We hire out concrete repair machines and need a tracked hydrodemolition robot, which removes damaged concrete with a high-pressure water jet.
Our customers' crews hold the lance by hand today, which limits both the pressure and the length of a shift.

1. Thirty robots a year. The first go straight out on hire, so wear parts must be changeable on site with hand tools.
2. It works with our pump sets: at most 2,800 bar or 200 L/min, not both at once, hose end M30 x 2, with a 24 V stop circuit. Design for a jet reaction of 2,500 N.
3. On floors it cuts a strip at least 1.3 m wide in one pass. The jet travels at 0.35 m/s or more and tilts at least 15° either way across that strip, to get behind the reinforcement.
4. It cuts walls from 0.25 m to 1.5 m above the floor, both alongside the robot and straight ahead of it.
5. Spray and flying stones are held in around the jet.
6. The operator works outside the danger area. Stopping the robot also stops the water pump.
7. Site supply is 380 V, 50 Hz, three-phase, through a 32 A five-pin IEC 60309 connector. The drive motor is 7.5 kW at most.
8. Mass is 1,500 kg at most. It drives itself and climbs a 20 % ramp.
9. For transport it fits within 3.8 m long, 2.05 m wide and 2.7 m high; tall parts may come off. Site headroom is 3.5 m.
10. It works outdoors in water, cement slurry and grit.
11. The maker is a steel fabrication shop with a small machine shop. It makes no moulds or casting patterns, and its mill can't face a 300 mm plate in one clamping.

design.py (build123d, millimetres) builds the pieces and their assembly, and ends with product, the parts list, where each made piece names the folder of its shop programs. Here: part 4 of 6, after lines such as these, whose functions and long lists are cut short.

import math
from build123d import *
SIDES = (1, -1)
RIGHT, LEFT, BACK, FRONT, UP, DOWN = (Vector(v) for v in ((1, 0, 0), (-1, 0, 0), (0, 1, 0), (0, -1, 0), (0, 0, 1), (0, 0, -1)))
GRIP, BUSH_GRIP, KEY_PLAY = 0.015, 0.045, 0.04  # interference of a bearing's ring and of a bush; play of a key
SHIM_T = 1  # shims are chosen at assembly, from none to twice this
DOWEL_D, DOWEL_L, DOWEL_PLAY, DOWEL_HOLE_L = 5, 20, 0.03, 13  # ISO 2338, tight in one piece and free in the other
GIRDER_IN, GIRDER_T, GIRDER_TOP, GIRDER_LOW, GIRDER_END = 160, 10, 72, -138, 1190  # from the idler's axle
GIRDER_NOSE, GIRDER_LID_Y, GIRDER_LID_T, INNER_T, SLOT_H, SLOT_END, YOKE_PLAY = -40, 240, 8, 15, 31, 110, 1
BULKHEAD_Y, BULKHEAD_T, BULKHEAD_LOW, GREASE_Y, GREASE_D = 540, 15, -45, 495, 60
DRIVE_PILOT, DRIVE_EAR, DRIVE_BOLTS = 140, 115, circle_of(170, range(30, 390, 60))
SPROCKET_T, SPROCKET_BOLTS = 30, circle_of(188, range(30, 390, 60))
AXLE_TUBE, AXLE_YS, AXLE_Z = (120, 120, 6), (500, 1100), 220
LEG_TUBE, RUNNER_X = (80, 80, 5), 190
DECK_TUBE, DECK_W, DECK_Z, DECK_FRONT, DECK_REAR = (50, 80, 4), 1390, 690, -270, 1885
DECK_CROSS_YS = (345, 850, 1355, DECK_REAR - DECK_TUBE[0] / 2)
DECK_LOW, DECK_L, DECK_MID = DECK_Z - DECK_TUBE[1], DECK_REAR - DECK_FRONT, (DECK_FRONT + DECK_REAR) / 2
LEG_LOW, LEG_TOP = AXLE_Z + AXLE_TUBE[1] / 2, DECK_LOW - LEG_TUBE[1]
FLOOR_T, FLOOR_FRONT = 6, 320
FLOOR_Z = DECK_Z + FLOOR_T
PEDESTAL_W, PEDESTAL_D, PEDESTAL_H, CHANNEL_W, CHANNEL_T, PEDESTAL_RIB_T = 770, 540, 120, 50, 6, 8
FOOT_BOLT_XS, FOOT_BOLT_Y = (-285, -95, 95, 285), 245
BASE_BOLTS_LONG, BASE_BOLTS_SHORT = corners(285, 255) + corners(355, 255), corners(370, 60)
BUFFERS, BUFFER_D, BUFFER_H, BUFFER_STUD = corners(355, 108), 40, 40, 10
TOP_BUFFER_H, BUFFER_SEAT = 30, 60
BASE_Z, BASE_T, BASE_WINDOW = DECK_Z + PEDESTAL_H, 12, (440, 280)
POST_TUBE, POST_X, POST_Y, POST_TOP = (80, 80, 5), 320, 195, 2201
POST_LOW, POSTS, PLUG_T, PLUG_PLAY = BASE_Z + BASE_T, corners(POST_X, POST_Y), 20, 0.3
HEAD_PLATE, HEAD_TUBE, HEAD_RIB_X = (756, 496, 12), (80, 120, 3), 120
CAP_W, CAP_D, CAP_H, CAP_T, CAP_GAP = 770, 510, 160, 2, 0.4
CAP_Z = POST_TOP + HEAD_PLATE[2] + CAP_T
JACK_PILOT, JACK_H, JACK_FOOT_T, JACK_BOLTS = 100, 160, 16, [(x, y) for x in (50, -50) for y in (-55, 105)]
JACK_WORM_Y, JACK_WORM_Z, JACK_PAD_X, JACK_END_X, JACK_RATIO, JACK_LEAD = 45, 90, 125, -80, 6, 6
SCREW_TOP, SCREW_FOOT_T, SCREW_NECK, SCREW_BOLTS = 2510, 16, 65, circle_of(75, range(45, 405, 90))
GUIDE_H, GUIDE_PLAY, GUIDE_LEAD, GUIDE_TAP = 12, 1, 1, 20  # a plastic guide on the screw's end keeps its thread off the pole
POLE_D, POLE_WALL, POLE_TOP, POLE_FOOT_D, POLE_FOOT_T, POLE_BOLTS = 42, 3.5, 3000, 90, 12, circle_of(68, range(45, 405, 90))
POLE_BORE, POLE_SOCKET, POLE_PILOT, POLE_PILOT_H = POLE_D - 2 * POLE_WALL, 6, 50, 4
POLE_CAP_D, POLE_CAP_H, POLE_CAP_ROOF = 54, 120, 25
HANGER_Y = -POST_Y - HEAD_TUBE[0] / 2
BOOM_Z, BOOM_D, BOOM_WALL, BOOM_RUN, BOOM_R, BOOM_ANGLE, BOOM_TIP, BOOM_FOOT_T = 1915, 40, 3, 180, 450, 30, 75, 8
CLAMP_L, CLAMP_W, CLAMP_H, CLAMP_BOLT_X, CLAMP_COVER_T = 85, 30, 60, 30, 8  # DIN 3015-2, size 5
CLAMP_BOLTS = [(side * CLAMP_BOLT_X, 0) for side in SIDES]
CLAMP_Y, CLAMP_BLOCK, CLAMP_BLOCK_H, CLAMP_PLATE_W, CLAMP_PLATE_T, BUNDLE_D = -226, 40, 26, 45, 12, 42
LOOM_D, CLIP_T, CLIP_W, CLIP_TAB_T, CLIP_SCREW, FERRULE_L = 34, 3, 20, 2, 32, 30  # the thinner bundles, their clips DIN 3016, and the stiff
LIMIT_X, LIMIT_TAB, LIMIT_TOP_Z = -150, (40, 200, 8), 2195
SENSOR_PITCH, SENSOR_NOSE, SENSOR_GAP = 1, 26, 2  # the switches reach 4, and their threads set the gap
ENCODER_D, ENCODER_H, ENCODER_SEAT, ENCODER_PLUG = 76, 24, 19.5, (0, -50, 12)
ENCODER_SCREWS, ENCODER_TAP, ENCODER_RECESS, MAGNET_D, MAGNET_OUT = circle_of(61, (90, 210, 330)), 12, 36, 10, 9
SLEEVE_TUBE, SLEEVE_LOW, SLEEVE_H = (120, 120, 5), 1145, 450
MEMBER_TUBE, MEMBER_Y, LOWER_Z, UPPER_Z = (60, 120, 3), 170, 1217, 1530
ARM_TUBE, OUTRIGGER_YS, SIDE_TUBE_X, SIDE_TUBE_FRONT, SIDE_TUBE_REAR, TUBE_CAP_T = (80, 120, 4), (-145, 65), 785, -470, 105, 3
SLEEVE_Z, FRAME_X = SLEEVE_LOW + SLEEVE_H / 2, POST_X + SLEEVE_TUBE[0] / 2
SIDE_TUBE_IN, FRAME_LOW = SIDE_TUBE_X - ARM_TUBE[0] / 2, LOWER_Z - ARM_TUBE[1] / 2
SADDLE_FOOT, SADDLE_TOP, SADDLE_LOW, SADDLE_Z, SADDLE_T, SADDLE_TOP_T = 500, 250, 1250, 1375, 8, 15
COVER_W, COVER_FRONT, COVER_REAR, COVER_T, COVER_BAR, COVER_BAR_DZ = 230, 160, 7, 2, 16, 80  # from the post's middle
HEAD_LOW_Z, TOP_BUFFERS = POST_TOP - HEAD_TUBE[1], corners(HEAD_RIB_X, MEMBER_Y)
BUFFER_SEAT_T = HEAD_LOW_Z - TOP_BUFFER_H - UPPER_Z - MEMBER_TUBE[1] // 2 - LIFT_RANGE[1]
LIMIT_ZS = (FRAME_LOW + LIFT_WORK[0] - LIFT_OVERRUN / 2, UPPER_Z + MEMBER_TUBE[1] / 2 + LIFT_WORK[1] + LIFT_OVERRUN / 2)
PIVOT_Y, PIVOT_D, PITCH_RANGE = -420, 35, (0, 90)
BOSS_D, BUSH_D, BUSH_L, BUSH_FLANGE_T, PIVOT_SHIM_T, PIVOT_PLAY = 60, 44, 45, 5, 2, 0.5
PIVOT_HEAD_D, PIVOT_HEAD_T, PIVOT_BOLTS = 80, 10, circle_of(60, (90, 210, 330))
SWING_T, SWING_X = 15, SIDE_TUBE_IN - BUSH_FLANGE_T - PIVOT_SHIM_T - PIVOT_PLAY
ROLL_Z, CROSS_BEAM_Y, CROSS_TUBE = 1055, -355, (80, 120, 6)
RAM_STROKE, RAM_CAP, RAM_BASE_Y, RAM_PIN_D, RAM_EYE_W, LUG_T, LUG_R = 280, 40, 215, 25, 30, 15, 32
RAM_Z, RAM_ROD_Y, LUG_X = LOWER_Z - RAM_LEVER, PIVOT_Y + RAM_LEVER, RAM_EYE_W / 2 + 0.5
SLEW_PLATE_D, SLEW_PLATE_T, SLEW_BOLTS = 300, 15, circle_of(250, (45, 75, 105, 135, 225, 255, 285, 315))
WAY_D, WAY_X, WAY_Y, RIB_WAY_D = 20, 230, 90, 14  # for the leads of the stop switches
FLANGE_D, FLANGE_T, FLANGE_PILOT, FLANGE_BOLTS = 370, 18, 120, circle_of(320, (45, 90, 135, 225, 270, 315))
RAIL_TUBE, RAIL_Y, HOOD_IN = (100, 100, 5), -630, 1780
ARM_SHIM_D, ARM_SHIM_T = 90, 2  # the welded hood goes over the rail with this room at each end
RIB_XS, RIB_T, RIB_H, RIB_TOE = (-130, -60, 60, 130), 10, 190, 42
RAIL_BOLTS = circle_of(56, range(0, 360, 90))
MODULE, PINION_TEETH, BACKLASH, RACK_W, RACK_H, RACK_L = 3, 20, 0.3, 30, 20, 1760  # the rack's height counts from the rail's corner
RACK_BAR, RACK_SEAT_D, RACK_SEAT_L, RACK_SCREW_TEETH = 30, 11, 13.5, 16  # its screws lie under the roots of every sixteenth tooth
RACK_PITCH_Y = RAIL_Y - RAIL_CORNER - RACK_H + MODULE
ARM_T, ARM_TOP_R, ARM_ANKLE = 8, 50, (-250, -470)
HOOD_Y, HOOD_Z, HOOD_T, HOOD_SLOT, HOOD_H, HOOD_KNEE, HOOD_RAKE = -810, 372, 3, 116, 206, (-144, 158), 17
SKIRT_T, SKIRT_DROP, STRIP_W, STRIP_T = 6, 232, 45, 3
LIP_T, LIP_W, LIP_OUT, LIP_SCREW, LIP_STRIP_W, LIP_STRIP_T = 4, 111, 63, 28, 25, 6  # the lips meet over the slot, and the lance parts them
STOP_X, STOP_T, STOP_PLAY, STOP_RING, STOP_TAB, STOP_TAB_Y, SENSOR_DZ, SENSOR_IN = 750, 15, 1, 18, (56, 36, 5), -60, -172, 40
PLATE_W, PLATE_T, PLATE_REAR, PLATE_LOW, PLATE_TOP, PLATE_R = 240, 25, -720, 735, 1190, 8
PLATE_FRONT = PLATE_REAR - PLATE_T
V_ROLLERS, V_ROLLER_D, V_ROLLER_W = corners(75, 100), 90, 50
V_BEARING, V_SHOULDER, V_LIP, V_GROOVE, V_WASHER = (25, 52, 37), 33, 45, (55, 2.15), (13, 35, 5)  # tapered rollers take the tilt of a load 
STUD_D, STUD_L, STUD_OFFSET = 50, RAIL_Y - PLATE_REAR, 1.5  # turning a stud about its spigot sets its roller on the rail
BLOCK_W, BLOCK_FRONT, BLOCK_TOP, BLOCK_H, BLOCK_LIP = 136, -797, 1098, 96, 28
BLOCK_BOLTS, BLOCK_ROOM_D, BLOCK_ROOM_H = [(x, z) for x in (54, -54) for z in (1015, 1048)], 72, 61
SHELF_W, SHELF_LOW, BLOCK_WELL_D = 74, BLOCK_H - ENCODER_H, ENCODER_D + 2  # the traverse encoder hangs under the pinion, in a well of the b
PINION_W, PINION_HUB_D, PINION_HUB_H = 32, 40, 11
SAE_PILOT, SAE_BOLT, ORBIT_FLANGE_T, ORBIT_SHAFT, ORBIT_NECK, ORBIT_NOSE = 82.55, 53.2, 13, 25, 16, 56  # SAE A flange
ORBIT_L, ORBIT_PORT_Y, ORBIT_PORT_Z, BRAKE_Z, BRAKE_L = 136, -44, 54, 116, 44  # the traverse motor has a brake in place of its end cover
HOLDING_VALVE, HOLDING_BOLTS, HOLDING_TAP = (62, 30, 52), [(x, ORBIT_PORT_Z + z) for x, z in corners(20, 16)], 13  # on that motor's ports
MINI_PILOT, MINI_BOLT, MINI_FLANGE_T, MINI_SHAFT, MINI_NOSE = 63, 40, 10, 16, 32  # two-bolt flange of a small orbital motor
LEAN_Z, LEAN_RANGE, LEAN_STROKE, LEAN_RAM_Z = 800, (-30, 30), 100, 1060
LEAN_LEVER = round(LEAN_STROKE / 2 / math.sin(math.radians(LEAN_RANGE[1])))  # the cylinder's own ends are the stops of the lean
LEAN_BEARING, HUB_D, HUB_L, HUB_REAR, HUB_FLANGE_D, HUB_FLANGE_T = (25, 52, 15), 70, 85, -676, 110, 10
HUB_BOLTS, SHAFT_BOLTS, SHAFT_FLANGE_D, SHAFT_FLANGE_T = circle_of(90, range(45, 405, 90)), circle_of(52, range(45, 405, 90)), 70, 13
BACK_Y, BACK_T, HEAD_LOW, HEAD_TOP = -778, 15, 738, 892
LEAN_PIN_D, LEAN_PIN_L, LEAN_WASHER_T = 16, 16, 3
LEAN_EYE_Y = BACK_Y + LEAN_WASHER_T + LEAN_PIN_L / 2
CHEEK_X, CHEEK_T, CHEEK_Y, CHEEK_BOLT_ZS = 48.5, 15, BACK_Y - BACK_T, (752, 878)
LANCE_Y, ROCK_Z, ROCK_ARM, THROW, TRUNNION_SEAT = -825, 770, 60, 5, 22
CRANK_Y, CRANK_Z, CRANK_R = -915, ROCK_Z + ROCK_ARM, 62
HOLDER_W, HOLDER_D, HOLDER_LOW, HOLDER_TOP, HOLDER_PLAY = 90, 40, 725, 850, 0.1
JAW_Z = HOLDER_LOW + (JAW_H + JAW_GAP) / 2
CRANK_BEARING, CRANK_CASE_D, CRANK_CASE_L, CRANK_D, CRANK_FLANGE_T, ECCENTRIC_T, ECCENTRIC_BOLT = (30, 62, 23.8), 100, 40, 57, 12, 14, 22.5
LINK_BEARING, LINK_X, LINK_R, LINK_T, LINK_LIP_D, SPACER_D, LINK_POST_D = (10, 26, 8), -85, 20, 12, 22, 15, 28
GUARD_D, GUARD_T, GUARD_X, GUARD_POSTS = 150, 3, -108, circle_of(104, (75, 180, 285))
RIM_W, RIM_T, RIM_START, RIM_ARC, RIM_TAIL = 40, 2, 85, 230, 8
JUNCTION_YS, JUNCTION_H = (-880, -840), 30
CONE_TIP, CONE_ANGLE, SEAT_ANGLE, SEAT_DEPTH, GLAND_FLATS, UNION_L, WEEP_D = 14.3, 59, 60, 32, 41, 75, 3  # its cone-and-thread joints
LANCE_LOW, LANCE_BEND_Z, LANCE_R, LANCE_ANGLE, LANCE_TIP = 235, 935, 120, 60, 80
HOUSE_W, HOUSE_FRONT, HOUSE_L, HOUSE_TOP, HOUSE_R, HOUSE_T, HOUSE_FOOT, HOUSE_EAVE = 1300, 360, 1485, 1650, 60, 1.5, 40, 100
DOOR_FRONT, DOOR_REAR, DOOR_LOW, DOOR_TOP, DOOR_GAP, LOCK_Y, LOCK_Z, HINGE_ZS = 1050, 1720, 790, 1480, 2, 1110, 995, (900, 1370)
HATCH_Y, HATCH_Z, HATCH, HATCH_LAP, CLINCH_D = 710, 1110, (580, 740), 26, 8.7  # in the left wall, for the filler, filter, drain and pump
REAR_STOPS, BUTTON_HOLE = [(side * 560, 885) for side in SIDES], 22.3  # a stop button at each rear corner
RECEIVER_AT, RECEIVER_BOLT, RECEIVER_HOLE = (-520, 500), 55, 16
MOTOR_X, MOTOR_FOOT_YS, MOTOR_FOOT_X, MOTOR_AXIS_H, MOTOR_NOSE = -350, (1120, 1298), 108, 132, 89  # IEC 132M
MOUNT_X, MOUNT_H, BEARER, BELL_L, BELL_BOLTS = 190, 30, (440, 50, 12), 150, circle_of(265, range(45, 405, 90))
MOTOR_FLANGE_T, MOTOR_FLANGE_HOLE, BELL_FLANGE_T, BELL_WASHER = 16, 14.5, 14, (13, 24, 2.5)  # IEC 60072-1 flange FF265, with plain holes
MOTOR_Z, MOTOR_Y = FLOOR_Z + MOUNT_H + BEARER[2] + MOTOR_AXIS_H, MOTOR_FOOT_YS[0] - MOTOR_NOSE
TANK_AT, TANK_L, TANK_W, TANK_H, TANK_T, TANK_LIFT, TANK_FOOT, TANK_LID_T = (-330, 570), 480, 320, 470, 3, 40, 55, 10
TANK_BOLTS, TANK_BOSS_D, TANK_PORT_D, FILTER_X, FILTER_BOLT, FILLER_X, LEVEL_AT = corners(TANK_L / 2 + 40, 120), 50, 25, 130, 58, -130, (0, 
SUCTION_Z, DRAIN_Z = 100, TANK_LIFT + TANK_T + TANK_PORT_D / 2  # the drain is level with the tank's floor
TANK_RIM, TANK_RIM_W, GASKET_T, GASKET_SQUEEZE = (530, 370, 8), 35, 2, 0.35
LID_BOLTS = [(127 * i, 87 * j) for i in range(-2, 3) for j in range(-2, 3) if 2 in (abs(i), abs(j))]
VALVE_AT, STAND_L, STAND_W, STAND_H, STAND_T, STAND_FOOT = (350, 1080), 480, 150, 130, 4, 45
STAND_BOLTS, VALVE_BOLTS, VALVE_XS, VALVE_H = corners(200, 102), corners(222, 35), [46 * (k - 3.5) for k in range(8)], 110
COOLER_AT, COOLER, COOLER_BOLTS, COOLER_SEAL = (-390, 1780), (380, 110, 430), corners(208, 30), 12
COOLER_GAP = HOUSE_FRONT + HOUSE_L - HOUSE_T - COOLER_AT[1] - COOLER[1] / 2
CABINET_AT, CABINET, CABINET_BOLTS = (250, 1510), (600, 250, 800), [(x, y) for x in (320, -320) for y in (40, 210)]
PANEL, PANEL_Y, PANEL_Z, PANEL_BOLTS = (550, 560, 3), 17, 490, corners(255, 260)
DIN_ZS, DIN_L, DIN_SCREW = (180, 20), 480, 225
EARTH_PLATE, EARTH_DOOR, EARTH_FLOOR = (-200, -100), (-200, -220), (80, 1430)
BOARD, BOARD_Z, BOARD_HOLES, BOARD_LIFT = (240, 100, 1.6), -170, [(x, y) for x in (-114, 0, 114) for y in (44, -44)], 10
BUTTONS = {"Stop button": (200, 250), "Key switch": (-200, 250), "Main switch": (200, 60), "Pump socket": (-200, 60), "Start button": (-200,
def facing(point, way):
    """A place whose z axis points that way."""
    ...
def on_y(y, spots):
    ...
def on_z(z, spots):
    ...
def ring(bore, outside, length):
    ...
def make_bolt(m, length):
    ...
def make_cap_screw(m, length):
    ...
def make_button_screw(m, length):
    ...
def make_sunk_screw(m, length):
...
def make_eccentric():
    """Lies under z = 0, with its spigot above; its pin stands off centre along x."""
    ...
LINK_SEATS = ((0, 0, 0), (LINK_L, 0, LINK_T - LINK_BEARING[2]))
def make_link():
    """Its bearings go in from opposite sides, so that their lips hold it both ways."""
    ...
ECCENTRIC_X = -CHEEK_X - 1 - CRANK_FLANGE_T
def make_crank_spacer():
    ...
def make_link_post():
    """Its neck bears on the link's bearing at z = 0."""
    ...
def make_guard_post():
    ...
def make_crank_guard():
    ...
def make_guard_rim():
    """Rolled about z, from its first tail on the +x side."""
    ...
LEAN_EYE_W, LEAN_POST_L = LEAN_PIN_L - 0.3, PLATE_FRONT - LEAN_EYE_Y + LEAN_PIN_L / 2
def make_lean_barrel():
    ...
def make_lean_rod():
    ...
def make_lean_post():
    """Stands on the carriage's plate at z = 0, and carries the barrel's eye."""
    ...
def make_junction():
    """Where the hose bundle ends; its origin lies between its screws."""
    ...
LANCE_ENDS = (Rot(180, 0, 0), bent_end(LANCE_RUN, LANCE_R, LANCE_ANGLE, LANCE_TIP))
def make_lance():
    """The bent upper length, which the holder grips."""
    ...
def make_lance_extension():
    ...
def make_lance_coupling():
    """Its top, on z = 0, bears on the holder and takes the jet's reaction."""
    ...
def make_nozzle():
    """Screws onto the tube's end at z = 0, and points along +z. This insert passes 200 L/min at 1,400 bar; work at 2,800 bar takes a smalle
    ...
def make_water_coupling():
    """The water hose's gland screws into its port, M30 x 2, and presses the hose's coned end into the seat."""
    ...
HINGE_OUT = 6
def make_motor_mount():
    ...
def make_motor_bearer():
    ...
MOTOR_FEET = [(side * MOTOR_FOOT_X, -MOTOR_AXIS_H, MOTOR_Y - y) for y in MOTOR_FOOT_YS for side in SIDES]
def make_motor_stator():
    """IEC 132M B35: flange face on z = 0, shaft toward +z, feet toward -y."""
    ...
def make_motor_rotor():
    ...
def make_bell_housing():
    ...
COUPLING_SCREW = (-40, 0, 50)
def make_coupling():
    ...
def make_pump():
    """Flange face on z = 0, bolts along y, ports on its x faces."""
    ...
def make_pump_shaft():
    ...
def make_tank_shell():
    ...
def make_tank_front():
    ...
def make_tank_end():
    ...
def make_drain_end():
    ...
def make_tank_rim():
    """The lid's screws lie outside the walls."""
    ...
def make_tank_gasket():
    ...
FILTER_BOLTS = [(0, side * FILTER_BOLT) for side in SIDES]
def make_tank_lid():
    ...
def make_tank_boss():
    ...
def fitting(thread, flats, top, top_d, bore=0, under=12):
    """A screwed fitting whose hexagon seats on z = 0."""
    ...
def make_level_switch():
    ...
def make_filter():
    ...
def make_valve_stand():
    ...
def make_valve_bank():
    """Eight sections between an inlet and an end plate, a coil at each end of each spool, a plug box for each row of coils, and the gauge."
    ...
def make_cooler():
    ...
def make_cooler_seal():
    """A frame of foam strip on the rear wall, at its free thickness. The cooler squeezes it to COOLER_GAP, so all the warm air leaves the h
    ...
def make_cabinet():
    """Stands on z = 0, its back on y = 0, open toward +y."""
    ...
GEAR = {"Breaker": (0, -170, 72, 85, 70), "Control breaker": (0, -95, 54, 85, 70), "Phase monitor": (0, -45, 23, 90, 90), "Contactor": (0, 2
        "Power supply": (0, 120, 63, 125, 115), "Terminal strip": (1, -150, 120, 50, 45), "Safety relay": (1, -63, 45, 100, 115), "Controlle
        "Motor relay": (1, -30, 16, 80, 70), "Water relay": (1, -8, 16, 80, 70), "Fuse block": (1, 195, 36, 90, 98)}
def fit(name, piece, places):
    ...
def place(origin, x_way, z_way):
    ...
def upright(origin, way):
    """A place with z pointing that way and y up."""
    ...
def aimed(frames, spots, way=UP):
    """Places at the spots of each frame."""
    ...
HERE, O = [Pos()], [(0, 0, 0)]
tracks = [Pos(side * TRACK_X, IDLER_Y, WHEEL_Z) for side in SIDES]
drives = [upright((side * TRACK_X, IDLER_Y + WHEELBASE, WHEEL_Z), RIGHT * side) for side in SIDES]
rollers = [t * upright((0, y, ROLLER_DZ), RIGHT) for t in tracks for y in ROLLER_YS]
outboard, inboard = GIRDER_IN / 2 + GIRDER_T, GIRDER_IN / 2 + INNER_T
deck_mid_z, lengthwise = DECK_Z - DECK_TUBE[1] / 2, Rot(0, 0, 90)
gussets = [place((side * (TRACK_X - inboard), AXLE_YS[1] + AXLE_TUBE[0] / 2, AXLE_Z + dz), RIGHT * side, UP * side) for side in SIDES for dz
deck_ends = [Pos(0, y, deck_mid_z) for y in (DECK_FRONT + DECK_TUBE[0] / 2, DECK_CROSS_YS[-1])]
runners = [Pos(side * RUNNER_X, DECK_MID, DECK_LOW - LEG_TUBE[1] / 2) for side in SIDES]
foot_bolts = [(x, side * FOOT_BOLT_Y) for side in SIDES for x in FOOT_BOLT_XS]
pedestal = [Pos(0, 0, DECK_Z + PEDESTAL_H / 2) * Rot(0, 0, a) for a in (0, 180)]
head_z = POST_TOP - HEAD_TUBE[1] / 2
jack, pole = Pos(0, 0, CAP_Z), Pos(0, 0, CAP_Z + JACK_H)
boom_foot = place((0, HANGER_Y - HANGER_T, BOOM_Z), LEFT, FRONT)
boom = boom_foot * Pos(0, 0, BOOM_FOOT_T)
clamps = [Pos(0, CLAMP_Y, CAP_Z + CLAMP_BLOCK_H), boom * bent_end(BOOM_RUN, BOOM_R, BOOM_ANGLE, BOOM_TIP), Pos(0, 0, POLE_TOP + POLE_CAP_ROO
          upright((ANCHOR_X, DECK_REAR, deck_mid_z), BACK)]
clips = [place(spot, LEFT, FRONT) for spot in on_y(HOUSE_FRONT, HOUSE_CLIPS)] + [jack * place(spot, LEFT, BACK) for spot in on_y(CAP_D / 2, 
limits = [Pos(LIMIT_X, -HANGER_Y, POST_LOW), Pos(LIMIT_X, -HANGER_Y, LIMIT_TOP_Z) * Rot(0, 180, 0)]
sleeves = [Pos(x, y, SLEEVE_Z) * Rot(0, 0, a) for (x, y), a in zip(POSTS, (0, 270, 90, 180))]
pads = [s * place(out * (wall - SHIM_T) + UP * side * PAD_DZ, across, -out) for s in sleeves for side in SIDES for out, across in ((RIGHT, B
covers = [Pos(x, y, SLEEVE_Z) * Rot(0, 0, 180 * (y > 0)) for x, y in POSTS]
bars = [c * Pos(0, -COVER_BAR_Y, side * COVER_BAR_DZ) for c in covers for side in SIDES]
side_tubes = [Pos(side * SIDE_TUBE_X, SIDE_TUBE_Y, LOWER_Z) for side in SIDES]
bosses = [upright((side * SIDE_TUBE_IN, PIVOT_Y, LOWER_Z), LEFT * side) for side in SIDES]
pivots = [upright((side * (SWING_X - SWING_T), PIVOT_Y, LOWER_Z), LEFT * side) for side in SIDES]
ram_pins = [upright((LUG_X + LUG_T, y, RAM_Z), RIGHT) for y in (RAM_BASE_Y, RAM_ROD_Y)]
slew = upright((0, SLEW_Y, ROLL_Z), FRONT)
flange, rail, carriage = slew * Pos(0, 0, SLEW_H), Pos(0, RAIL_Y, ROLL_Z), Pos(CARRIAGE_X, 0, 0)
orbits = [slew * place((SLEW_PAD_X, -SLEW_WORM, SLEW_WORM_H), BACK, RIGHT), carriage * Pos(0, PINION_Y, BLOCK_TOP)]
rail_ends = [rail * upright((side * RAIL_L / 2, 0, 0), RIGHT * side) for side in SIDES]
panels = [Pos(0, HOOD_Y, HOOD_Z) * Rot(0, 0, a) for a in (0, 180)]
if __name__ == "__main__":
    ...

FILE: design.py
    walls, roofs = [p * HOOD_WALL for p in panels], [p * HOOD_ROOF for p in panels]
    hood_ends = [upright((side * HOOD_L / 2, HOOD_Y, HOOD_Z), RIGHT * side) for side in SIDES]
    stops = [rail * Pos(side * STOP_X, 0, 0) for side in SIDES]
    stop_tabs = [s * place((-side * STOP_T / 2, STOP_TAB_Y, SENSOR_DZ), LEFT * side, FRONT) for s, side in zip(stops, SIDES)]
    limit_y = MEMBER_Y + MEMBER_TUBE[0] / 2 + SENSOR_GAP + SENSOR_NOSE + HANGER_Y
    limit_seats = [tab * Pos(0, 0, abs(z - tab.position.Z)) for tab, z in zip(limits, LIMIT_ZS)]
    sensors = aimed(limit_seats, [(0, limit_y, 0)], BACK) + aimed(stop_tabs, [(SENSOR_IN, 0, RAIL_Y + STOP_TAB_Y - PLATE_REAR - SENSOR_GAP - SENSOR_NOSE)], DOWN)
    v_rollers = [carriage * place((x, RAIL_Y, ROLL_Z + z), RIGHT * x, BACK) for x, z in V_ROLLERS]
    v_back = V_BEARING[2] / 2
    pinion = orbits[1] * Pos(0, 0, -ORBIT_NECK - PINION_HUB_H - PINION_W)
    hub, back = carriage * upright((0, HUB_REAR, LEAN_Z), FRONT), carriage * Pos(0, BACK_Y, LEAN_Z)
    lean_bearings = [hub, hub * Pos(0, 0, HUB_L - LEAN_BEARING[2])]
    holder, crank = carriage * Pos(0, LANCE_Y, ROCK_Z), carriage * place((-CHEEK_X, CRANK_Y, CRANK_Z), UP, RIGHT)
    minis = [jack * place((JACK_PAD_X, JACK_WORM_Y, JACK_WORM_Z), UP, RIGHT), crank * Pos(0, 0, CRANK_CASE_L)]
    eccentric = crank * Pos(0, 0, ECCENTRIC_X + CHEEK_X)
    link = carriage * place((LINK_X, CRANK_Y, CRANK_Z + THROW), (0, LANCE_Y - CRANK_Y, -THROW), LEFT)

    link_ends = [link * Pos(*seat) for seat in LINK_SEATS]
    guard = carriage * upright((GUARD_X - GUARD_T, CRANK_Y, CRANK_Z), RIGHT)
    junction = carriage * Pos(-CHEEK_X - CHEEK_T / 2, sum(JUNCTION_YS) / 2, HEAD_TOP)
    lean_eyes = [carriage * place((-LEAN_LEVER, LEAN_EYE_Y, z), FRONT, DOWN) for z in (LEAN_RAM_Z, LEAN_Z)]
    lean_top = carriage * facing((-LEAN_LEVER, PLATE_FRONT, LEAN_RAM_Z), FRONT)
    jaw, union, extension = (carriage * Pos(0, LANCE_Y, z) for z in (JAW_Z, HOLDER_LOW, LANCE_LOW))
    lance = union * Pos(0, 0, -SEAT_DEPTH)
    lance_top = lance * LANCE_ENDS[1]
    encoders = [jack * JACK_END, orbits[0] * Pos(0, 0, ORBIT_L), orbits[1] * Pos(0, 0, -SHELF_LOW) * Rot(180, 0, 0), carriage * upright((0, HUB_REAR, LEAN_Z), BACK)]  # lift, roll, traverse, lean
    hinges = [Pos(HOUSE_W / 2 + HINGE_OUT, DOOR_REAR - DOOR_GAP / 2, z) for z in HINGE_ZS]
    hatch = upright((-HOUSE_W / 2, HATCH_Y, HATCH_Z), LEFT)
    lock = place((HOUSE_W / 2, LOCK_Y, LOCK_Z), FRONT, RIGHT)
    receiver, receiver_bolts = Pos(*RECEIVER_AT, HOUSE_TOP), [(0, side * RECEIVER_BOLT) for side in SIDES]
    motor, tank, stand = upright((MOTOR_X, MOTOR_Y, MOTOR_Z), FRONT), Pos(*TANK_AT, FLOOR_Z), Pos(*VALVE_AT, FLOOR_Z)
    pump, rim = motor * Pos(0, 0, BELL_L), tank * Pos(0, 0, TANK_H)
    lid = rim * Pos(0, 0, TANK_RIM[2] + GASKET_T - GASKET_SQUEEZE + TANK_LID_T)
    tank_ends = [tank * Rot(0, 0, a) * Pos(TANK_L / 2, 0, 0) for a in (0, 180)]
    tank_bosses = [end * facing((TANK_T, 0, z), RIGHT) for end, z in zip(tank_ends, (SUCTION_Z, DRAIN_Z))]
    cabinet, cooler = Pos(*CABINET_AT, FLOOR_Z), Pos(*COOLER_AT, FLOOR_Z)
    panel, front = cabinet * upright((0, PANEL_Y, PANEL_Z), BACK), cabinet * upright((0, CABINET[1], CABINET[2] / 2), BACK)
    din_rails = [panel * Pos(0, z, PANEL[2]) for z in DIN_ZS]
    gear = {name: din_rails[size[0]] * Pos(size[1], 0, 0) for name, size in GEAR.items()}
    board = panel * Pos(0, BOARD_Z, PANEL[2] + BOARD_LIFT)
    earths = [panel * Pos(*EARTH_PLATE, PANEL[2]), front * Pos(*EARTH_DOOR, 0) * Rot(0, 180, 0), Pos(*EARTH_FLOOR, FLOOR_Z) * Rot(0, 0, -90)]
    buttons = {name: front * Pos(*at, 3) for name, at in BUTTONS.items()}
    rear_stops = aimed([Pos(0, 0, FLOOR_Z)], on_y(HOUSE_FRONT + HOUSE_L, REAR_STOPS), BACK)

    assembly = Compound(children=[
        *fit("Axle tube", make_axle_tube(), [Pos(0, y, AXLE_Z) for y in AXLE_YS]),  # Axle tube
        *fit("Inner track plate", make_inner_track_plate(), [tracks[0] * Pos(-inboard, 0, 0), tracks[1] * Pos(GIRDER_IN / 2, 0, 0)]),  # Inner track plate
        *fit("Outer track plate", make_outer_track_plate(), [tracks[0] * Pos(GIRDER_IN / 2, 0, 0), tracks[1] * Pos(-outboard, 0, 0)]),  # Outer track plate
        *fit("Bulkhead", make_bulkhead(), [t * Pos(0, BULKHEAD_Y, 0) for t in tracks]),  # Bulkhead
        *fit("Track lid", make_track_lid(), [t * Pos(0, (GIRDER_LID_Y + GIRDER_END) / 2, GIRDER_TOP) for t in tracks]),  # Track lid
        *fit("Drive gusset", make_drive_gusset(), gussets),  # Drive gusset
        *fit("Leg", make_leg(), [Pos(side * RUNNER_X, y, (LEG_LOW + LEG_TOP) / 2) * Rot(0, 90, 0) for side in SIDES for y in AXLE_YS]),  # Leg
        *fit("Runner", make_runner(), [r * lengthwise for r in runners]),  # Runner
        *fit("Runner cap", make_runner_cap(), [r * upright(way * (DECK_L / 2 - DECK_TUBE[2]), way) for r in runners for way in (FRONT, BACK)]),  # Runner cap
        *fit("Deck front tube", make_deck_front_tube(), deck_ends[:1]),  # Deck front tube
        *fit("Deck mast tube", make_deck_mast_tube(), [Pos(0, FOOT_BOLT_Y, deck_mid_z)]),  # Deck mast tube
        *fit("Crush tube", make_crush_tube(), aimed(HERE, on_z(DECK_LOW, foot_bolts))),  # Crush tube
        *fit("Deck cross tube", make_deck_cross_tube(), [Pos(0, y, deck_mid_z) for y in DECK_CROSS_YS[:-1]]),  # Deck cross tube
        *fit("Deck rear tube", make_deck_rear_tube(), deck_ends[1:]),  # Deck rear tube
        *fit("Deck rail", make_deck_rail(), [Pos(side * (DECK_W - DECK_TUBE[0]) / 2, DECK_MID, deck_mid_z) * lengthwise for side in SIDES]),  # Deck rail
        *fit("Deck cap", make_deck_cap(), [e * upright(way * (DECK_W / 2 - TUBE_CAP_T), way) for e in deck_ends for way in (RIGHT, LEFT)]),  # Deck cap
        *fit("Floor", make_floor(), [Pos(0, 0, DECK_Z)]),  # Floor
        *fit("Floor grommet", make_grommet(FLOOR_HOLE_D, FLOOR_T, FLOOR_HOLE_D - 14), [Pos(*FLOOR_HOLE, DECK_Z)]),  # Floor grommet
        *fit("Idler", make_idler(), [t * upright(O[0], RIGHT) for t in tracks]),  # Idler
        *fit("Idler yoke", make_idler_yoke(), tracks),  # Idler yoke
        *fit("Adjuster", make_adjuster(), aimed(tracks, [(0, BULKHEAD_Y, 0)], FRONT)),  # Adjuster
        *fit("Adjuster bolt", make_bolt(16, 40), aimed(tracks, [(0, BULKHEAD_Y + BULKHEAD_T, 0)], BACK)),  # Adjuster bolt
        *fit("Roller axle", make_roller_axle(), rollers),  # Roller axle
        *fit("Track roller", make_track_roller(), rollers),  # Track roller
        *fit("Roller bolt", make_bolt(16, 35), [r * facing(way * (outboard if way.Z * r.position.X > 0 else inboard), way) for r in rollers for way in (UP, DOWN)]),  # Roller bolt
        *fit("Travel motor", make_travel_motor(), drives),  # Travel motor
        *fit("Travel hub", make_travel_hub(), drives),  # Travel hub
        *fit("Drive bolt", make_cap_screw(12, 30), aimed(drives, on_z(-inboard, DRIVE_BOLTS), DOWN)),  # Drive bolt
        *fit("Sprocket", make_sprocket(), drives),  # Sprocket
        *fit("Sprocket bolt", make_cap_screw(12, 30), aimed(drives, on_z(0, SPROCKET_BOLTS))),  # Sprocket bolt
        *fit("Track", make_track(), tracks),  # Track
        *fit("Pedestal channel", make_pedestal_channel(), [p * Pos(0, CHANNEL_W - PEDESTAL_D / 2, 0) for p in pedestal]),  # Pedestal channel
        *fit("Pedestal end", make_pedestal_end(), [p * lengthwise * Pos(0, CHANNEL_W - PEDESTAL_W / 2, 0) for p in pedestal]),  # Pedestal end
        *fit("Pedestal rib", make_pedestal_rib(), [p * Pos(side * POST_X, CHANNEL_W - CHANNEL_T - PEDESTAL_D / 2, 0) for p in pedestal for side in SIDES]),  # Pedestal rib
        *fit("Foot bolt", make_bolt(10, 100), aimed(HERE, on_z(DECK_LOW, foot_bolts), DOWN)),  # Foot bolt
        *fit("Foot nut", make_nyloc(10), aimed(HERE, on_z(DECK_Z + CHANNEL_T, foot_bolts))),  # Foot nut
        *fit("Mast base", make_mast_base(), [Pos(0, 0, BASE_Z)]),  # Mast base
        *fit("Base bolt", make_bolt(10, 35), aimed(HERE, on_z(POST_LOW, BASE_BOLTS_LONG + BASE_BOLTS_SHORT))),  # Base bolt
        *fit("Base nut", make_nyloc(10), aimed(HERE, on_z(BASE_Z - CHANNEL_T, BASE_BOLTS_LONG + BASE_BOLTS_SHORT), DOWN)),  # Base nut
        *fit("Buffer", make_buffer(BUFFER_H), aimed(HERE, on_z(POST_LOW, BUFFERS))),  # Buffer
        *fit("Post", make_post(), [Pos(x, y, (POST_LOW + POST_TOP) / 2) * Rot(0, 90, 0) for x, y in POSTS]),  # Post
        *fit("Post plug", make_post_plug(), [Pos(x, y, POST_TOP - PLUG_T) for x, y in POSTS]),  # Post plug
        *fit("Limit tab", make_limit_tab(), limits),  # Limit tab
        *fit("Head plate", make_head_plate(), [Pos(0, 0, POST_TOP)]),  # Head plate
        *fit("Head tube", make_head_tube(), [Pos(0, side * POST_Y, head_z) for side in SIDES]),  # Head tube
        *fit("Head rib", make_head_rib(), [Pos(side * HEAD_RIB_X, 0, head_z) * lengthwise for side in SIDES]),  # Head rib
        *fit("Head end", make_head_end(), [Pos(side * POST_X, 0, head_z) * lengthwise for side in SIDES]),  # Head end
        *fit("Buffer seat", make_buffer_seat(), aimed(HERE, on_z(HEAD_LOW_Z, TOP_BUFFERS), DOWN)),  # Buffer seat
        *fit("Top buffer", make_buffer(TOP_BUFFER_H), aimed(HERE, on_z(HEAD_LOW_Z - BUFFER_SEAT_T, TOP_BUFFERS), DOWN)),  # Top buffer
        *fit("Boom hanger", make_boom_hanger(), [Pos(0, HANGER_Y, BOOM_Z)]),  # Boom hanger
        *fit("Mast cap", make_mast_cap(), [jack]),  # Mast cap
        *fit("Head bolt", make_bolt(16, 30), aimed([jack], on_z(0, POSTS))),  # Head bolt
        *fit("Jack", make_jack(), [jack]),  # Jack
        *fit("Jack wheel", make_jack_wheel(), [jack]),  # Jack wheel
        *fit("Jack worm", make_jack_worm(), minis[:1]),  # Jack worm
        *fit("Jack screw", make_jack_screw(), [Pos(0, 0, SADDLE_Z)]),  # Jack screw
        *fit("Screw guide", make_screw_guide(), [Pos(0, 0, SCREW_TOP)]),  # Screw guide
        *fit("Guide screw", make_sunk_screw(8, 25), [Pos(0, 0, SCREW_TOP + GUIDE_H)]),  # Guide screw
        *fit("Screw cover", make_screw_cover(), [Pos(0, 0, SADDLE_Z + SCREW_NECK)]),  # Screw cover
        *fit("Jack bolt", make_cap_screw(12, 30), aimed([jack], on_z(JACK_FOOT_T, JACK_BOLTS))),  # Jack bolt
        *fit("Saddle bolt", make_cap_screw(10, 30), aimed(HERE, on_z(SADDLE_Z + SCREW_FOOT_T, SCREW_BOLTS))),  # Saddle bolt
        *fit("Mini motor", make_mini_motor(), minis),  # Mini motor
        *fit("Mini shaft", make_mini_shaft(), minis),  # Mini shaft
        *fit("Lift motor bolt", make_cap_screw(8, 25), aimed(minis[:1], [(side * MINI_BOLT, 0, MINI_FLANGE_T) for side in SIDES])),  # Lift motor bolt
        *fit("Pole foot", make_pole_foot(), [pole]),  # Pole foot
        *fit("Pole foot bolt", make_cap_screw(8, 25), aimed([pole], on_z(POLE_FOOT_T, POLE_BOLTS))),  # Pole foot bolt
        *fit("Pole", make_pole(), [pole * Pos(0, 0, POLE_FOOT_T - POLE_SOCKET)]),  # Pole
        *fit("Pole cap", make_pole_cap(), [Pos(0, 0, POLE_TOP)]),  # Pole cap
        *fit("Pole set screw", make_set_screw(6, 8), [facing((0, POLE_D / 2 + 8, POLE_TOP + (POLE_CAP_ROOF - POLE_CAP_H) / 2), BACK)]),  # Pole set screw
        *fit("Tube foot", make_tube_foot(), [boom_foot]),  # Tube foot
        *fit("Tube foot bolt", make_cap_screw(8, 20), aimed([boom_foot], on_z(BOOM_FOOT_T, POLE_BOLTS))),  # Tube foot bolt
        *fit("Boom", make_boom(), [boom]),  # Boom
        *fit("Hose clip", make_hose_clip(), clips),  # Hose clip
        *fit("Clip screw", make_button_screw(6, 14), aimed(clips, [(CLIP_SCREW, 0, CLIP_TAB_T)])),  # Clip screw
        *fit("Clip nut", make_nyloc(6), aimed(clips[:2], [(CLIP_SCREW, 0, -HOUSE_T)], DOWN) + aimed(clips[2:], [(CLIP_SCREW, 0, -CAP_T)], DOWN)),  # Clip nut
        *fit("Clamp block", make_clamp_block(), [Pos(0, CLAMP_Y, CAP_Z)]),  # Clamp block
        *fit("Clamp plate", make_clamp_plate(), clamps),  # Clamp plate
        *fit("Block screw", make_sunk_screw(10, 50), [clamps[0] * Pos(0, 0, CLAMP_PLATE_T)]),  # Block screw
        *fit("Pole screw", make_sunk_screw(10, 25), [clamps[2] * Pos(0, 0, CLAMP_PLATE_T)]),  # Pole screw
        *fit("Clamp half", make_clamp_half(), [c * Pos(0, 0, CLAMP_PLATE_T + k * CLAMP_H) * Rot(180 * k, 0, 0) for k in (0, 1) for c in clamps]),  # Clamp half
        *fit("Clamp cover", make_clamp_cover(), [c * Pos(0, 0, CLAMP_PLATE_T + CLAMP_H) for c in clamps]),  # Clamp cover
        *fit("Clamp bolt", make_cap_screw(10, 80), aimed(clamps, on_z(CLAMP_PLATE_T + CLAMP_H + CLAMP_COVER_T, CLAMP_BOLTS))),  # Clamp bolt
        *fit("Sleeve", make_sleeve(), sleeves),  # Sleeve
        *fit("Cross member", make_cross_member(), [Pos(0, side * MEMBER_Y, z) for z in (LOWER_Z, UPPER_Z) for side in SIDES]),  # Cross member
        *fit("Side member", make_side_member(), [Pos(side * (FRAME_X - MEMBER_TUBE[0] / 2), 0, z) * lengthwise for z in (LOWER_Z, UPPER_Z) for side in SIDES]),  # Side member
        *fit("Striker", make_striker(), aimed(HERE, on_z(FRAME_LOW, BUFFERS), DOWN)),  # Striker
        *fit("Bridge", make_bridge(), [Pos(0, 0, LOWER_Z)]),  # Bridge
        *fit("Saddle side", make_saddle_side(), [Pos(0, side * (ARM_TUBE[0] + SADDLE_T) / 2, SADDLE_LOW) for side in SIDES]),  # Saddle side
        *fit("Saddle top", make_saddle_top(), [Pos(0, 0, SADDLE_Z - SADDLE_TOP_T)]),  # Saddle top
        *fit("Outrigger", make_outrigger(), [Pos(side * (FRAME_X + SIDE_TUBE_IN) / 2, y, LOWER_Z) for side in SIDES for y in OUTRIGGER_YS]),  # Outrigger
        *fit("Side tube", make_side_tube(), [t * lengthwise for t in side_tubes]),  # Side tube
        *fit("Side tube cap", make_side_tube_cap(), [t * upright(way * (SIDE_TUBE_REAR - SIDE_TUBE_Y), way) for t in side_tubes for way in (FRONT, BACK)]),  # Side tube cap
        *fit("Pivot boss", make_pivot_boss(), bosses),  # Pivot boss
        *fit("Pivot bush", make_flanged_bush(PIVOT_D + 0.1, BUSH_D, BUSH_L, 55, BUSH_FLANGE_T), bosses),  # Pivot bush
        *fit("Ram lug", make_ram_lug(), [Pos(x, RAM_BASE_Y, RAM_Z) for x in (LUG_X, -LUG_X - LUG_T)]),  # Ram lug
        *fit("Cover bar", make_cover_bar(), bars),  # Cover bar
        *fit("Slide pad", make_slide_pad(), pads),  # Slide pad
        *fit("Pad shim", make_pad_shim(), [p * Pos(0, 0, -SHIM_T) for p in pads]),  # Pad shim
        *fit("Pad screw", make_cap_screw(5, 16), aimed(pads, on_z(-SHIM_T - SLEEVE_TUBE[2], PAD_SCREWS), DOWN)),  # Pad screw
        *fit("Sleeve cover", make_sleeve_cover(), covers),  # Sleeve cover
        *fit("Cover screw", make_button_screw(6, 12), [b * facing(way * COVER_W / 2, way) for b in bars for way in (RIGHT, LEFT)]),  # Cover screw
        *fit("Cross beam", make_cross_beam(), [Pos(0, CROSS_BEAM_Y, ROLL_Z)]),  # Cross beam
        *fit("Grommet", make_grommet(WAY_D, CROSS_TUBE[2], 12), [facing(Vector(x, CROSS_BEAM_Y, ROLL_Z) + way * (CROSS_TUBE[0] / 2 - CROSS_TUBE[2]), way) for x, way in ((0, FRONT), (WAY_X, BACK))]),  # Grommet
        *fit("Swing plate", make_swing_plate(), [Pos(x, PIVOT_Y, LOWER_Z) for x in (SWING_X - SWING_T, -SWING_X)]),  # Swing plate
        *fit("Slew plate", make_slew_plate(), [slew * Pos(0, 0, -SLEW_PLATE_T)]),  # Slew plate
        *fit("Rod lug", make_rod_lug(), [Pos(x, RAM_ROD_Y, RAM_Z) for x in (LUG_X, -LUG_X - LUG_T)]),  # Rod lug
        *fit("Pivot pin", make_pivot_pin(), pivots),  # Pivot pin
        *fit("Pivot shim", ring(PIVOT_D + 0.1, 45, PIVOT_SHIM_T), [p * Pos(0, 0, -SWING_T - PIVOT_SHIM_T) for p in pivots]),  # Pivot shim
        *fit("Pivot bolt", make_cap_screw(8, 25), aimed(pivots, on_z(PIVOT_HEAD_T, PIVOT_BOLTS))),  # Pivot bolt
        *fit("Pitch barrel", make_pitch_barrel(), [upright((0, RAM_BASE_Y, RAM_Z), FRONT)]),  # Pitch barrel
        *fit("Pitch rod", make_pitch_rod(), [upright((0, RAM_ROD_Y, RAM_Z), FRONT)]),  # Pitch rod
        *fit("Ram pin", make_ram_pin(), ram_pins),  # Ram pin
        *fit("End washer", ring(10.5, 32, 3), aimed(ram_pins, [(0, 0, -RAM_PIN_L)], DOWN) + aimed([hub], O, DOWN) + [lean_top * Pos(0, 0, LEAN_POST_L)]),  # End washer
        *fit("End screw", make_bolt(10, 20), aimed(ram_pins, [(0, 0, -3 - RAM_PIN_L)], DOWN)),  # End screw
        *fit("Magnet screw", make_bolt(10, 20), aimed([hub], [(0, 0, -3)], DOWN)),  # Magnet screw
        *fit("Encoder", make_encoder(), encoders),  # Encoder
        *fit("Encoder screw", make_cap_screw(4, 30), aimed(encoders, on_z(ENCODER_SEAT, ENCODER_SCREWS))),  # Encoder screw
        *fit("Slew housing", make_slew_housing(), [slew]),  # Slew housing
        *fit("Slew ring", make_slew_ring(), [slew]),  # Slew ring
        *fit("Slew worm", make_slew_worm(), orbits[:1]),  # Slew worm
        *fit("Slew bolt", make_bolt(16, 35), aimed([slew], on_z(-SLEW_PLATE_T, SLEW_BOLTS), DOWN)),  # Slew bolt
        *fit("Roll motor", make_roll_motor(), orbits[:1]),  # Roll motor
        *fit("Traverse motor", make_traverse_motor(), orbits[1:]),  # Traverse motor
        *fit("Roll shaft", make_roll_shaft(), orbits[:1]),  # Roll shaft
        *fit("Traverse shaft", make_traverse_shaft(), orbits[1:]),  # Traverse shaft
        *fit("Orbit bolt", make_cap_screw(12, 30), aimed(orbits, [(side * SAE_BOLT, 0, ORBIT_FLANGE_T) for side in SIDES])),  # Orbit bolt
        *fit("Holding valve", make_holding_valve(), orbits[1:]),  # Holding valve
        *fit("Holding valve bolt", make_cap_screw(8, 40), aimed(orbits[1:], on_y(ORBIT_PORT_Y - HOLDING_VALVE[1], HOLDING_BOLTS), FRONT)),  # Holding valve bolt
        *fit("Flange", make_flange(), [flange]),  # Flange
        *fit("Flange bolt", make_bolt(16, 40), aimed([flange], on_z(FLANGE_T, FLANGE_BOLTS))),  # Flange bolt
        *fit("Rail rib", make_rail_rib(), [rail * Pos(x, 0, 0) for x in RIB_XS]),  # Rail rib
        *fit("Rib grommet", make_grommet(RIB_WAY_D, RIB_T, 6), aimed([rail], [(x - RIB_T / 2, WAY_Y, 0) for x in RIB_XS], RIGHT)),  # Rib grommet
        *fit("Rail", make_rail(), [rail * Rot(45, 0, 0)]),  # Rail
        *fit("Rail plug", make_rail_plug(), [e * Pos(0, 0, -PLUG_T) for e in rail_ends]),  # Rail plug
        *fit("Rack", make_rack(), [Pos(0, RACK_PITCH_Y, ROLL_Z)]),  # Rack
        *fit("Rack screw", make_cap_screw(6, 14), aimed(HERE, [(x, RACK_PITCH_Y - MODULE + RACK_SEAT_L, ROLL_Z) for x in RACK_SCREW_XS], FRONT)),  # Rack screw
        *fit("Arm shim", make_arm_shim(), rail_ends),  # Arm shim

        *fit("Hood arm", make_hood_arm(), [rail * Pos(x, 0, 0) for x in (HOOD_IN / 2, -HOOD_L / 2)]),  # Hood arm
        *fit("Arm bolt", make_cap_screw(10, 25), aimed(rail_ends, on_z(ARM_SHIM_T + ARM_T, RAIL_BOLTS))),  # Arm bolt
        *fit("Hood panel", make_hood_panel(), panels),  # Hood panel
        *fit("Skirt", make_skirt(), walls),  # Skirt
        *fit("Skirt strip", make_skirt_strip(), [w * Pos(0, 0, SKIRT_T) for w in walls]),  # Skirt strip
        *fit("Skirt screw", make_button_screw(6, 20), aimed(walls, on_z(SKIRT_T + STRIP_T, WALL_SCREWS))),  # Skirt screw
        *fit("Skirt nut", make_nyloc(6), aimed(walls, on_z(-HOOD_T, WALL_SCREWS), DOWN)),  # Skirt nut
        *fit("Slot lip", make_slot_lip(), [r * Pos(0, 0, -HOOD_T - LIP_T) for r in roofs]),  # Slot lip
        *fit("Lip strip", make_lip_strip(), [r * Pos(0, 0, -HOOD_T - LIP_T - LIP_STRIP_T) for r in roofs]),  # Lip strip
        *fit("Lip screw", make_button_screw(6, 14), aimed(roofs, on_z(0, ROOF_SCREWS))),  # Lip screw
        *fit("End skirt", make_end_skirt(), hood_ends),  # End skirt
        *fit("End strip", make_end_strip(), [e * Pos(0, 0, SKIRT_T) for e in hood_ends]),  # End strip
        *fit("End strip screw", make_bolt(6, 16), aimed(hood_ends, on_z(SKIRT_T + STRIP_T, END_SCREWS))),  # End strip screw
        *fit("Stop collar", make_stop_collar(), stops),  # Stop collar
        *fit("Stop tab", make_stop_tab(), stop_tabs),  # Stop tab
        *fit("Stop screw", make_bolt(8, 30), [s * facing(way * (RAIL_TUBE[0] / 2 + 30), way) for s in stops for way in STOP_SCREW_WAYS]),  # Stop screw
        *fit("Stop nut", make_nut(8), [s * facing(way * (RAIL_TUBE[0] / 2 + STOP_PLAY + STOP_RING), way) for s in stops for way in STOP_SCREW_WAYS]),  # Stop nut
        *fit("Sensor", make_sensor(), sensors),  # Sensor
        *fit("Sensor nut", make_nut(12, 18, 6), aimed(limit_seats, [(0, LIMIT_TAB[2], 0)], BACK) + aimed(stop_tabs, [(SENSOR_IN, 0, 0)], DOWN) + aimed(limit_seats, O, FRONT)),  # Sensor nut
        *fit("Carriage plate", make_carriage_plate(), [carriage * Pos(0, PLATE_REAR, ROLL_Z)]),  # Carriage plate
        *fit("Roller stud", make_roller_stud(), [v * Pos(0, 0, -STUD_L) for v in v_rollers]),  # Roller stud
        *fit("Stud screw", make_sunk_screw(16, 45), aimed(v_rollers, [(STUD_OFFSET, 0, -STUD_L - PLATE_T)], DOWN)),  # Stud screw
        *fit("V roller", make_v_roller(), v_rollers),  # V roller
        *fit("V bearing inner", make_bearing_inner(V_BEARING), [v * Pos(0, 0, -v_back) for v in v_rollers]),  # V bearing inner
        *fit("V bearing outer", make_bearing_outer(V_BEARING), [v * Pos(0, 0, -v_back) for v in v_rollers]),  # V bearing outer
        *fit("Circlip", make_circlip(V_LIP, V_GROOVE[0] - 0.1, 2), [v * Pos(0, 0, v_back) for v in v_rollers]),  # Circlip
        *fit("V washer", ring(*V_WASHER), [v * Pos(0, 0, v_back) for v in v_rollers]),  # V washer
        *fit("V screw", make_bolt(12, 25), [v * Pos(0, 0, v_back + V_WASHER[2]) for v in v_rollers]),  # V screw
        *fit("Pinion block", make_pinion_block(), orbits[1:]),  # Pinion block
        *fit("Block shim", make_block_shim(), [carriage * upright((side * BLOCK_SHIM_AT[0], PLATE_FRONT, BLOCK_SHIM_AT[1]), FRONT) for side in SIDES]),  # Block shim
        *fit("Block bolt", make_cap_screw(8, 70), aimed([carriage], on_y(BLOCK_FRONT, BLOCK_BOLTS), FRONT)),  # Block bolt
        *fit("Pinion", make_pinion(), [pinion]),  # Pinion
        *fit("Pinion washer", ring(8.4, 34, 3), aimed([pinion], O, DOWN)),  # Pinion washer
        *fit("Pinion screw", make_pinion_screw(), aimed([pinion], [(0, 0, -3)], DOWN)),  # Pinion screw
        *fit("Lean hub", make_lean_hub(), [hub]),  # Lean hub
        *fit("Hub bolt", make_cap_screw(8, 25), aimed([hub], on_z(HUB_REAR - PLATE_FRONT + HUB_FLANGE_T, HUB_BOLTS))),  # Hub bolt
        *fit("Lean bearing inner", make_bearing_inner(LEAN_BEARING), lean_bearings),  # Lean bearing inner
        *fit("Lean bearing outer", make_bearing_outer(LEAN_BEARING), lean_bearings),  # Lean bearing outer
        *fit("Lean spacer", make_lean_spacer(), [hub * Pos(0, 0, LEAN_BEARING[2])]),  # Lean spacer
        *fit("Lean shaft", make_lean_shaft(), [hub]),  # Lean shaft
        *fit("Cradle back", make_cradle_back(), [back]),  # Cradle back
        *fit("Shaft screw", make_sunk_screw(8, 25), aimed([back], on_y(-BACK_T, SHAFT_BOLTS), FRONT)),  # Shaft screw
        *fit("Right cheek", make_right_cheek(), [holder * Pos(CHEEK_X, 0, 0)]),  # Right cheek
        *fit("Left cheek", make_left_cheek(), [holder * Pos(-CHEEK_X - CHEEK_T, 0, 0)]),  # Left cheek
        *fit("Cheek bolt", make_sunk_screw(8, 30), aimed([back], on_y(0, CHEEK_BOLTS), BACK)),  # Cheek bolt
        *fit("Dowel", make_dowel(), aimed([back], on_y(DOWEL_L / 2 - BACK_T, CHEEK_DOWELS), FRONT) + aimed([crank], on_z(-DOWEL_L / 2, CRANK_DOWELS))),  # Dowel
        *fit("Trunnion bush", make_flanged_bush(16.08, TRUNNION_SEAT + BUSH_GRIP, 13, 28, 3), [holder * facing(way * CHEEK_X, -way) for way in (RIGHT, LEFT)]),  # Trunnion bush
        *fit("Lance holder", make_lance_holder(), [holder]),  # Lance holder
        *fit("Trunnion", make_shoulder_screw(16, 20, 12, 18), [holder * facing(way * HOLDER_W / 2, way) for way in (RIGHT, LEFT)]),  # Trunnion
        *fit("Crank case", make_crank_case(), [crank]),  # Crank case
        *fit("Crank bearing inner", make_bearing_inner(CRANK_BEARING), [crank]),  # Crank bearing inner
        *fit("Crank bearing outer", make_bearing_outer(CRANK_BEARING), [crank]),  # Crank bearing outer
        *fit("Crank", make_crank(), [crank]),  # Crank
        *fit("Crank circlip", make_circlip(28.7, 36, 1.5), [crank * Pos(0, 0, CRANK_BEARING[2])]),  # Crank circlip
        *fit("Rock motor bolt", make_cap_screw(8, 65), aimed(minis[1:], [(side * MINI_BOLT, 0, MINI_FLANGE_T) for side in SIDES])),  # Rock motor bolt
        *fit("Eccentric", make_eccentric(), [eccentric]),  # Eccentric
        *fit("Eccentric bolt", make_cap_screw(6, 25), aimed([eccentric], on_z(-ECCENTRIC_T, ECCENTRIC_BOLTS), DOWN)),  # Eccentric bolt
        *fit("Crank spacer", make_crank_spacer(), aimed(link_ends[:1], O, DOWN)),  # Crank spacer
        *fit("Link post", make_link_post(), aimed(link_ends[1:], O, DOWN)),  # Link post
        *fit("Link", make_link(), [link]),  # Link
        *fit("Link bearing inner", make_bearing_inner(LINK_BEARING), link_ends),  # Link bearing inner
        *fit("Link bearing outer", make_bearing_outer(LINK_BEARING), link_ends),  # Link bearing outer
        *fit("Crank pin", make_cap_screw(10, 30), [link_ends[0] * Pos(0, 0, LINK_BEARING[2])]),  # Crank pin
        *fit("Link pin", make_cap_screw(10, 65), [link_ends[1] * Pos(0, 0, LINK_BEARING[2])]),  # Link pin
        *fit("Guard post", make_guard_post(), aimed([guard], on_z(GUARD_T, GUARD_POSTS))),  # Guard post
        *fit("Crank guard", make_crank_guard(), [guard]),  # Crank guard
        *fit("Guard rim", make_guard_rim(), [guard * Pos(0, 0, GUARD_T) * Rot(0, 0, RIM_START)]),  # Guard rim
        *fit("Guard screw", make_cap_screw(6, 60), aimed([guard], on_z(0, GUARD_POSTS), DOWN)),  # Guard screw
        *fit("Junction", make_junction(), [junction]),  # Junction
        *fit("Junction screw", make_cap_screw(6, 40), aimed([carriage], [(-CHEEK_X - CHEEK_T / 2, y, HEAD_TOP + JUNCTION_H) for y in JUNCTION_YS])),  # Junction screw
        *fit("Lean barrel", make_lean_barrel(), lean_eyes[:1]),  # Lean barrel
        *fit("Lean rod", make_lean_rod(), lean_eyes[1:]),  # Lean rod
        *fit("Lean post", make_lean_post(), [lean_top]),  # Lean post
        *fit("Barrel bolt", make_cap_screw(10, 50), [lean_top * Pos(0, 0, LEAN_POST_L + 3)]),  # Barrel bolt
        *fit("Rod washer", ring(13, 24, LEAN_WASHER_T), aimed([back], [(-LEAN_LEVER, 0, 0)], BACK)),  # Rod washer
        *fit("Rod pin", make_shoulder_screw(LEAN_PIN_D, LEAN_PIN_L, 12, 18), aimed([back], [(-LEAN_LEVER, LEAN_WASHER_T, 0)], BACK)),  # Rod pin
        *fit("Lance", make_lance(), [lance]),  # Lance
        *fit("Lance clamp", make_lance_clamp(), [jaw]),  # Lance clamp
        *fit("Lance screw", make_cap_screw(8, 45), aimed([jaw], JAW_SCREWS, FRONT)),  # Lance screw
        *fit("Lance coupling", make_lance_coupling(), [union]),  # Lance coupling
        *fit("Lance extension", make_lance_extension(), [extension]),  # Lance extension
        *fit("Nozzle", make_nozzle(), aimed([extension], O, DOWN)),  # Nozzle
        *fit("Water coupling", make_water_coupling(), [lance_top]),  # Water coupling
        *fit("Motor mount", make_motor_mount(), aimed(HERE, on_z(FLOOR_Z, MOUNTS))),  # Motor mount
        *fit("Mount nut", make_nut(10, 17, 8), aimed(HERE, on_z(DECK_Z, MOUNTS), DOWN)),  # Mount nut
        *fit("Motor bearer", make_motor_bearer(), [Pos(MOTOR_X, y, FLOOR_Z + MOUNT_H) for y in MOTOR_FOOT_YS]),  # Motor bearer
        *fit("Mount bolt", make_bolt(10, 22), aimed(HERE, on_z(FLOOR_Z + MOUNT_H + BEARER[2], MOUNTS))),  # Mount bolt
        *fit("Motor stator", make_motor_stator(), [motor]),  # Motor stator
        *fit("Motor rotor", make_motor_rotor(), [motor]),  # Motor rotor
        *fit("Motor bolt", make_bolt(10, 40), aimed([motor * Pos(0, -BEARER[2], 0)], MOTOR_FEET, FRONT)),  # Motor bolt
        *fit("Motor nut", make_nyloc(10), aimed([motor * Pos(0, 15, 0)], MOTOR_FEET, BACK)),  # Motor nut
        *fit("Coupling", make_coupling(), [motor]),  # Coupling
        *fit("Coupling screw", make_set_screw(8, 20), aimed([motor * Pos(1, 0, 0)], [COUPLING_SCREW], LEFT)),  # Coupling screw
        *fit("Bell housing", make_bell_housing(), [motor]),  # Bell housing
        *fit("Bell bolt", make_cap_screw(12, 50), aimed([motor], on_z(BELL_FLANGE_T, BELL_BOLTS))),  # Bell bolt
        *fit("Bell washer", ring(*BELL_WASHER), aimed([motor], on_z(-MOTOR_FLANGE_T, BELL_BOLTS), DOWN)),  # Bell washer
        *fit("Bell nut", make_nyloc(12), aimed([motor], on_z(-MOTOR_FLANGE_T - BELL_WASHER[2], BELL_BOLTS), DOWN)),  # Bell nut
        *fit("Pump", make_pump(), [pump]),  # Pump
        *fit("Pump shaft", make_pump_shaft(), [pump]),  # Pump shaft
        *fit("Pump bolt", make_cap_screw(10, 30), aimed([pump], [(0, side * SAE_BOLT, 13) for side in SIDES])),  # Pump bolt
        *fit("Tank shell", make_tank_shell(), [tank]),  # Tank shell
        *fit("Tank front", make_tank_front(), [tank]),  # Tank front
        *fit("Tank end", make_tank_end(), tank_ends[:1]),  # Tank end
        *fit("Drain end", make_drain_end(), tank_ends[1:]),  # Drain end
        *fit("Tank boss", make_tank_boss(), tank_bosses),  # Tank boss
        *fit("Tank rim", make_tank_rim(), [rim]),  # Tank rim
        *fit("Tank gasket", make_tank_gasket(), [rim * Pos(0, 0, TANK_RIM[2])]),  # Tank gasket
        *fit("Tank lid", make_tank_lid(), [lid * Pos(0, 0, -TANK_LID_T)]),  # Tank lid
        *fit("Lid bolt", make_bolt(6, 20), aimed([lid], on_z(0, LID_BOLTS))),  # Lid bolt
        *fit("Strainer", fitting(24, 36, 110, 50, 18), aimed(tank_ends[:1], [(0, 0, SUCTION_Z)], LEFT)),  # Strainer
        *fit("Suction fitting", fitting(24, 36, 30, 25, 18, 14), [tank_bosses[0] * Pos(0, 0, 24)]),  # Suction fitting
        *fit("Drain plug", fitting(24, 32, 0, 0, 0, 14), [tank_bosses[1] * Pos(0, 0, 24)]),  # Drain plug
        *fit("Filler cap", fitting(24, 32, 45, 60), [lid * Pos(FILLER_X, 0, 0)]),  # Filler cap
        *fit("Level switch", make_level_switch(), [lid * Pos(*LEVEL_AT, 0)]),  # Level switch
        *fit("Filter", make_filter(), [lid * Pos(FILTER_X, 0, 0)]),  # Filter
        *fit("Filter bolt", make_cap_screw(8, 20), aimed([lid * Pos(FILTER_X, 0, 0)], on_z(10, FILTER_BOLTS))),  # Filter bolt
        *fit("Valve stand", make_valve_stand(), [stand]),  # Valve stand
        *fit("Valve bank", make_valve_bank(), [stand * Pos(0, 0, STAND_H)]),  # Valve bank
        *fit("Valve bolt", make_cap_screw(8, 30), aimed([stand], on_z(STAND_H + 12, VALVE_BOLTS))),  # Valve bolt
        *fit("Valve nut", make_nyloc(8), aimed([stand], on_z(STAND_H - STAND_T, VALVE_BOLTS), DOWN)),  # Valve nut
        *fit("Cooler", make_cooler(), [cooler]),  # Cooler
        *fit("Cooler seal", make_cooler_seal(), [cooler * upright((0, COOLER[1] / 2 + COOLER_GAP, COOLER[2] / 2), FRONT)]),  # Cooler seal
        *fit("Cabinet", make_cabinet(), [cabinet]),  # Cabinet
        *fit("Unit bolt", make_bolt(6, 10), [Pos(x, y, FLOOR_Z + (TANK_T if name == "Tank" else STAND_T)) for name, spots in UNIT_BOLTS.items() for x, y in spots]),  # Unit bolt
